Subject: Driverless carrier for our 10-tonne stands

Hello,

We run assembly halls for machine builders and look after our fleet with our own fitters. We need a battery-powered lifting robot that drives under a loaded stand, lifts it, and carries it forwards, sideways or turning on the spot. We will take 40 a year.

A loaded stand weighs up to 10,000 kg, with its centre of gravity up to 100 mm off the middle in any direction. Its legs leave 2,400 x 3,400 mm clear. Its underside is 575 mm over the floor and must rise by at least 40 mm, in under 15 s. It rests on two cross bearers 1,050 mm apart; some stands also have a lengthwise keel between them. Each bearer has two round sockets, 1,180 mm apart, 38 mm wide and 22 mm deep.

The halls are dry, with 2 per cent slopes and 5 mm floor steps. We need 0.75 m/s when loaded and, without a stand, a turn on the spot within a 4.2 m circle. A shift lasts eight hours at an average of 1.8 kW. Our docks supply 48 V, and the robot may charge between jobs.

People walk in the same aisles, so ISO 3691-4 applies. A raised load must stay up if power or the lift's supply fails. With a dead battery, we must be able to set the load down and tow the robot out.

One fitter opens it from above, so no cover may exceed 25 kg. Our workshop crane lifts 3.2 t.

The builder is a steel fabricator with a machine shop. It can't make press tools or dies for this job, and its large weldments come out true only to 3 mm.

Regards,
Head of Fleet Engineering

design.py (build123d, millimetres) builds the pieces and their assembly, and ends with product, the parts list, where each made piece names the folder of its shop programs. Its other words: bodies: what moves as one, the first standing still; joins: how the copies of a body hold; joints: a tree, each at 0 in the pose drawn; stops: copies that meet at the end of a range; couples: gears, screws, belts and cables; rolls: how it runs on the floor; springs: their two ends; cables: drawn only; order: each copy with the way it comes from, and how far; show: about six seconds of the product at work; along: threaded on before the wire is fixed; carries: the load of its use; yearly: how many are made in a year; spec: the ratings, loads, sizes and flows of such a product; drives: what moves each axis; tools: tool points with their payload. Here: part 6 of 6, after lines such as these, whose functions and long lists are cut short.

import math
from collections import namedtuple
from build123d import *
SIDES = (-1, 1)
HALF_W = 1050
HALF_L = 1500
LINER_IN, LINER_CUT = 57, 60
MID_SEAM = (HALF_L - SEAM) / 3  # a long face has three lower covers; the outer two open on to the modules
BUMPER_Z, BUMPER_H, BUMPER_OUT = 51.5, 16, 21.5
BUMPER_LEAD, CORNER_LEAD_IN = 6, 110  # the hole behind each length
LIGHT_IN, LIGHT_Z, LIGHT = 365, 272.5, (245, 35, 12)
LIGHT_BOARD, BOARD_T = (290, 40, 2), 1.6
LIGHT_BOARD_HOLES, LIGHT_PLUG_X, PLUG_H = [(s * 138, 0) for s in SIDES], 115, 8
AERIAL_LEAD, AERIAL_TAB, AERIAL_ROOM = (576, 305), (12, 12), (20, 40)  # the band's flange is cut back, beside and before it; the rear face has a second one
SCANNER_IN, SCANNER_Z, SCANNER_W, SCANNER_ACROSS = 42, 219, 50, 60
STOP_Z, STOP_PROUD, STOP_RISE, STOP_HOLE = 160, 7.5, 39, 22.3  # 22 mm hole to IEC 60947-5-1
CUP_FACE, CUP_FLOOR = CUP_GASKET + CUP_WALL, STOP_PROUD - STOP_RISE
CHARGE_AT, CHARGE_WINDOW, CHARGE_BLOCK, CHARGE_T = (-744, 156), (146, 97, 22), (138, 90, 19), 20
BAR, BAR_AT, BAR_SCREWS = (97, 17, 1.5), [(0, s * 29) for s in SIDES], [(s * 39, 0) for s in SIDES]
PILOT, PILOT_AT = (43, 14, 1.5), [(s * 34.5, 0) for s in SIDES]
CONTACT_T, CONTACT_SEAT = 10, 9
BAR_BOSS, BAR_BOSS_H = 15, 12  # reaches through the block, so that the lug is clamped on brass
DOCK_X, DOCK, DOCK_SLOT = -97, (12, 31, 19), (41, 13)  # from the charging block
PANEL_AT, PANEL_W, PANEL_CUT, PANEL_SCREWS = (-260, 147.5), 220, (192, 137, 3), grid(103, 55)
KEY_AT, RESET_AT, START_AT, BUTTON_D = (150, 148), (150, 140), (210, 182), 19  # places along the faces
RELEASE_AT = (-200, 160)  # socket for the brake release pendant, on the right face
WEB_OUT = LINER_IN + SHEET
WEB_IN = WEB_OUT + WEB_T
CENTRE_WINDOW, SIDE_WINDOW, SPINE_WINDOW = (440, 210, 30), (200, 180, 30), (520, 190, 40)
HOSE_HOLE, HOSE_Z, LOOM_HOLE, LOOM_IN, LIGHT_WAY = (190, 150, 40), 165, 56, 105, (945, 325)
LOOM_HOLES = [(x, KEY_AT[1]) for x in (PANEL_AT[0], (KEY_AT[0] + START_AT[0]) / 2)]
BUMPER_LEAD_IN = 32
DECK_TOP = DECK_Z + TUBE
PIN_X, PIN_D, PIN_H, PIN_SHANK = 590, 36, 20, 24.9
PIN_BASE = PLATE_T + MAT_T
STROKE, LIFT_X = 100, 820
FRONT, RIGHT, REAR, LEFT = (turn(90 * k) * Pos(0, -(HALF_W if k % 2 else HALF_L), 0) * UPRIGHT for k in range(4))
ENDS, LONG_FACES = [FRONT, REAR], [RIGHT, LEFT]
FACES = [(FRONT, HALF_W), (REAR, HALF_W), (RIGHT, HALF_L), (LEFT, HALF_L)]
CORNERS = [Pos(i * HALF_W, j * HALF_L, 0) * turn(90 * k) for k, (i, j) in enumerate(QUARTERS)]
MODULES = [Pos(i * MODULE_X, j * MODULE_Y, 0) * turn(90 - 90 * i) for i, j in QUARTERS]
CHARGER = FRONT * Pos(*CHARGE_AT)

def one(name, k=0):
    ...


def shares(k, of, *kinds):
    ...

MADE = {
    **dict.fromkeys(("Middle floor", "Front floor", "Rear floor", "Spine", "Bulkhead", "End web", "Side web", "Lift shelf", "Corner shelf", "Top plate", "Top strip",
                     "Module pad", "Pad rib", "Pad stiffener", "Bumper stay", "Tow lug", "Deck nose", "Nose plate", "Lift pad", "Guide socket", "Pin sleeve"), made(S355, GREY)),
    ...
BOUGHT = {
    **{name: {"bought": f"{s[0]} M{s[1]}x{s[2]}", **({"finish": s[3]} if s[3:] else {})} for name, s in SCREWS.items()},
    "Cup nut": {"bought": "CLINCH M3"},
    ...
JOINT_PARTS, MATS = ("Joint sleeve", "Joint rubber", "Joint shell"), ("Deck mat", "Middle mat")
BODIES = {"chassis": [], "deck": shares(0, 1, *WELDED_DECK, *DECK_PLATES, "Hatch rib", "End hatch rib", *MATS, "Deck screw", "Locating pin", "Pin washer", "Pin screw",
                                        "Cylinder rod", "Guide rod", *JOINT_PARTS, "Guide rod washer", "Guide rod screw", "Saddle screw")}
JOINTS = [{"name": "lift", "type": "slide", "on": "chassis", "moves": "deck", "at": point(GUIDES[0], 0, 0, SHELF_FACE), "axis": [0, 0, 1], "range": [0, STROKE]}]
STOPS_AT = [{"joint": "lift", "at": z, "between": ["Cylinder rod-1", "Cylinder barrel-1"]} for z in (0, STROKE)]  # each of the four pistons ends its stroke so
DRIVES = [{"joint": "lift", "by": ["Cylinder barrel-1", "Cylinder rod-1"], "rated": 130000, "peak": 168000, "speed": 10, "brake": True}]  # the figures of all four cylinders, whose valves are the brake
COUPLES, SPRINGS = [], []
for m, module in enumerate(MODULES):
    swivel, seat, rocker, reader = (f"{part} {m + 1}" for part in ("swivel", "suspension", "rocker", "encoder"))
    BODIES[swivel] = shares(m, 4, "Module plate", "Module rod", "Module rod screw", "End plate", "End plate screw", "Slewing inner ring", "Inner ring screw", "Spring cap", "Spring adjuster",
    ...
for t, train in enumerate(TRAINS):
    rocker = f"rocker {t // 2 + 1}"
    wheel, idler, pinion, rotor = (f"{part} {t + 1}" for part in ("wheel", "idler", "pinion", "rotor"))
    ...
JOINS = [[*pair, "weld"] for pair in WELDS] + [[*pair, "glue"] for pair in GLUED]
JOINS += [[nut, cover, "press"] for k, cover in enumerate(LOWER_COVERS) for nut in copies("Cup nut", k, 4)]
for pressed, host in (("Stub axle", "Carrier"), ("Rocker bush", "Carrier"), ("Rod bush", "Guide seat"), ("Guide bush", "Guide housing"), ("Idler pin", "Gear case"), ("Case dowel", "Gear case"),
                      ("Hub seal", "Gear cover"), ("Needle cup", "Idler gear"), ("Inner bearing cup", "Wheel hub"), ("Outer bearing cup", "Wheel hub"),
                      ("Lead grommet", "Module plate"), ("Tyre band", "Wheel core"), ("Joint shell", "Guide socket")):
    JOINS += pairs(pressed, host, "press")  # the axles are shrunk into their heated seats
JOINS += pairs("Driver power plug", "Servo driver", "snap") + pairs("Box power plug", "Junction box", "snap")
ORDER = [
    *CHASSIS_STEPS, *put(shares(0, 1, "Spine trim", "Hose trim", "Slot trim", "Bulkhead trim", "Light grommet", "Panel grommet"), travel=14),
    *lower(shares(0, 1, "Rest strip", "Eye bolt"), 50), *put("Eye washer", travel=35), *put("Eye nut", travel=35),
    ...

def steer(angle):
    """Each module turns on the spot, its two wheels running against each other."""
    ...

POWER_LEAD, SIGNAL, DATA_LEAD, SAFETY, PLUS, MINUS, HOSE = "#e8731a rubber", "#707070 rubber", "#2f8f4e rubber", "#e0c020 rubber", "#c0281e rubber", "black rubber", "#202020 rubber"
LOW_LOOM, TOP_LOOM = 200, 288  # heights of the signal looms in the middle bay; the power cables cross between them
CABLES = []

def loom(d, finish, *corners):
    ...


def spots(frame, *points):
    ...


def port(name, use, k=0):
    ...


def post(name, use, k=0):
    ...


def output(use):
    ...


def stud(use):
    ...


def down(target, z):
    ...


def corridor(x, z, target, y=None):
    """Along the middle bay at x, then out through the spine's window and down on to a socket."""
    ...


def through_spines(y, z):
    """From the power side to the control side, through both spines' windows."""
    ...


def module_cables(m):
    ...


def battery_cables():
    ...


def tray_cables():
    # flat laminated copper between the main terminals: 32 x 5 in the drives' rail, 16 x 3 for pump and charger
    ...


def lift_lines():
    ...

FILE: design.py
def face_cables():
    contacts, inside, way_y = CUP_FLOOR - 41, -WEB_IN - 17, HALF_L - LOOM_IN
    for face, _ in FACES:
        loom(4, SAFETY, *spots(face, (0, BUMPER_Z, 0), (0, BUMPER_Z, 6 - WEB_OUT), (0, STOP_Z - 19, 6 - WEB_OUT)))
    for face, half in FACES:  # the other lengths plug into their neighbours, under the brackets and through the stays
        service = 2 * MID_SEAM
        runs = [(CORNER_LEAD_IN - half, -4)] if half == HALF_W else [(CORNER_LEAD_IN - half, 16 - service), (-service, -4), (service, 4)]
        for x, to in runs:
            loom(4, SAFETY, *spots(face, (x, BUMPER_Z, 0), (x, BUMPER_Z, -BUMPER_LEAD_IN), (to, BUMPER_Z, -BUMPER_LEAD_IN)))
    for j, face, end, corner in zip(SIDES, ENDS, ("front", "rear"), (CORNERS[2], CORNERS[0])):
        loom(6, SAFETY, *spots(face, (j * 10, STOP_Z, contacts), (j * 132, STOP_Z, contacts)), (-132, j * 1250, LOW_LOOM), *corridor(-132, LOW_LOOM, port("Safety controller", end + " stop")))
        for s, finish, x, unit in zip(SIDES, (SAFETY, DATA_LEAD), (-122, -112), ("Safety controller", "Network switch")):
            lead = spots(corner, *[(s * 2.5 - at, -s * 2.5 - at, z) for at, z in ((SCANNER_IN, SCANNER_Z), (SCANNER_IN, 170), (LOOM_IN + 10, 170))])
            loom(6, finish, *lead, *[(at, j * way_y, 226 + 4 * s) for at in (j * 780, x)], (x, j * 1250, LOW_LOOM), *corridor(x, LOW_LOOM, port(unit, end + " scanner")))
    for j, end in zip(SIDES, ("front", "rear")):  # lights: from the output board along the left web, then from board to board
        back, z = WEB_IN + BOARD_T + PLUG_H, LIGHT_Z
        side = lambda i, s: [(i * x, j * (HALF_L - LIGHT_IN + s * LIGHT_PLUG_X), z) for x in (HALF_W - back, LIGHT_WAY[0] + 5)]
        across = lambda i, s: [(i * (HALF_W - LIGHT_IN + s * LIGHT_PLUG_X), j * y, z) for y in (way_y, HALF_L - back)]
        start = output(end + " lights")
        loom(5, SIGNAL, *down(start, LIGHT_WAY[1])[::-1], (-700, j * 360, LIGHT_WAY[1]) if j < 0 else (start.X, 360, LIGHT_WAY[1]), (-LIGHT_WAY[0], j * 360, LIGHT_WAY[1]),
             (-LIGHT_WAY[0], j * 700, LIGHT_WAY[1]), (-LIGHT_WAY[0] - 5, j * 900, z), *side(-1, -1)[::-1])
        loom(5, SIGNAL, *across(-1, -1)[::-1], *across(1, -1))
        for i in SIDES:
            loom(5, SIGNAL, *side(i, 1), (i * (LIGHT_WAY[0] + 5), j * way_y, z), *across(i, 1))
    # the long faces: round the ends of the outer packs
    behind = lambda at, to, depth: [(*at, -32), (*at, -52), (*to, -52), (*to, depth)]  # from a button, through the web's grommet
    for face, finish, d, lead, x, z, target in (
            (LEFT, SAFETY, 6, [(10, STOP_Z, contacts)], 352, LOW_LOOM, port("Safety controller", "left stop")),
            (RIGHT, SAFETY, 6, [(10, STOP_Z, contacts)], 352, TOP_LOOM, port("Safety controller", "right stop")),
            (LEFT, SAFETY, 4, behind(KEY_AT, (KEY_AT[0] + 36, KEY_AT[1]), inside), 366, TOP_LOOM, port("Converter", "key")),
            (RIGHT, SAFETY, 4, behind(RESET_AT, (RESET_AT[0] + 36, RESET_AT[1]), inside), 366, TOP_LOOM, port("Safety controller", "buttons")),
            (RIGHT, SAFETY, 6, behind(RELEASE_AT, LOOM_HOLES[0], inside - 16), 338, TOP_LOOM, port("Distributor", "release")),
            (LEFT, DATA_LEAD, 6, [(PANEL_AT[0], PANEL_AT[1] - 8, depth) for depth in (-30, inside)], -366, TOP_LOOM, port("Network switch", "panel")),
            (LEFT, PLUS, 4, [(PANEL_AT[0], PANEL_AT[1] + 8, depth) for depth in (-30, inside)], -352, TOP_LOOM + 16, output("panel"))):
        depth, low = lead[-1][2], lead[-1][1]
        loom(d, finish, *spots(face, *lead, (x, low, depth), (x, low, -170), (x, z, -170), (x, z, -400)), *(through_spines(228, z) if target.Y > SPINE_WINDOW[0] / 2 else ()), *down(target, z))
    loom(4, SAFETY, *spots(RIGHT, (*START_AT, -32), (*START_AT, -46), (RESET_AT[0], RESET_AT[1] + 6, -46), (RESET_AT[0], RESET_AT[1] + 6, -32)))
    # the front face
    head = -CHARGE_T - 4
    for (x, y), finish, lane, z, target in ((BAR_AT[1], PLUS, 150, LOW_LOOM + 2, post("Contactor", "in", 3)), (BAR_AT[0], MINUS, 165, 184, stud("charger"))):
        loom(12, finish, *spots(CHARGER, (x, y, -CONTACT_SEAT - BAR_BOSS_H - 8), (x, y, -LOOM_IN)), (-450, -way_y, z), (lane, -way_y, z), *corridor(lane, z, target))
    for k, (x, y) in enumerate(PILOT_AT):
        loom(2.5, SIGNAL, *spots(CHARGER, (x, y, head), (x, y, -38 - 4 * k), (DOCK_X + 2, 4 * k - 2, -38 - 4 * k), (DOCK_X + 2, 4 * k - 2, -CHARGE_T)))
    loom(4, SIGNAL, *spots(CHARGER, (DOCK_X - 2, 0, -CHARGE_T), (DOCK_X - 2, 0, -LOOM_IN + 12)), (-450, -way_y - 12, 185), (-145, -way_y - 12, 185), *corridor(-145, 185, port("Motion controller", "dock")))
    for j, face, end in zip(SIDES, ENDS, ("front", "rear")):
        loom(4, MINUS, *spots(face, (*AERIAL_LEAD, -LINER_IN), (*AERIAL_LEAD, -LOOM_IN)), (-205, j * way_y, AERIAL_LEAD[1]), (-205, j * 1200, 180),
             *corridor(-205, 180, port("Radio", end + " aerial"), 5 * j - 225))
    for name, use, finish, x, target in (("Code camera", "network", DATA_LEAD, -60, port("Network switch", "camera")), ("Code camera", "supply", PLUS, -50, output("camera")),
                                         ("Inertial sensor", "bus", SIGNAL, -40, port("Motion controller", "inertial")), ("Sounder", "supply", SIGNAL, -80, output("sounder"))):
        start = port(name, use)
        loom(5, finish, *down(start, LOW_LOOM - 6)[::-1], (x, start.Y, LOW_LOOM - 6), *corridor(x, LOW_LOOM - 6, target))


for m in range(len(MODULES)):
    module_cables(m)
battery_cables()
tray_cables()
lift_lines()
face_cables()

product = {
    "name": "Heavy-load omnidirectional lifting AMR",
    "yearly": 40,
    "pieces": {**{name: {"folder": name.lower().replace(" ", "_"), **entry} for name, entry in MADE.items()}, **BOUGHT},
    "bodies": BODIES, "joins": JOINS, "joints": JOINTS, "stops": STOPS_AT, "couples": COUPLES, "drives": DRIVES, "springs": SPRINGS, "cables": CABLES,
    "rolls": {"along": [0, -1, 0], "wheels": [[f"wheel {t + 1}", one("Wheel tread", t)] for t in range(8)]},
    "tools": [{"on": "Middle mat-1", "at": [0, 0, DECK_TOP + PIN_BASE], "payload_kg": 10000}],
    "carries": [{"on": shares(0, 1, *MATS), "newtons": 98100}],
    "order": ORDER,
    "show": [{"move": {"roll": 700}, "seconds": 1.4}, {"move": {"lift": STROKE}, "seconds": 1.2}, {"move": steer(90), "seconds": 1.2}, {"move": steer(0), "seconds": 1},
             {"move": {"roll": 0}, "seconds": 1.4}, {"move": {"lift": 0}, "seconds": 1}],
    "spec": {"size": [2 * (HALF_W + BUMPER_OUT), None, DECK_TOP + PIN_BASE + PIN_H], "grams": 2500000, "volts": 48, "watts": 1800, "run_hours": 8},  # mass and power are estimates; it is for dry halls, and open underneath
}
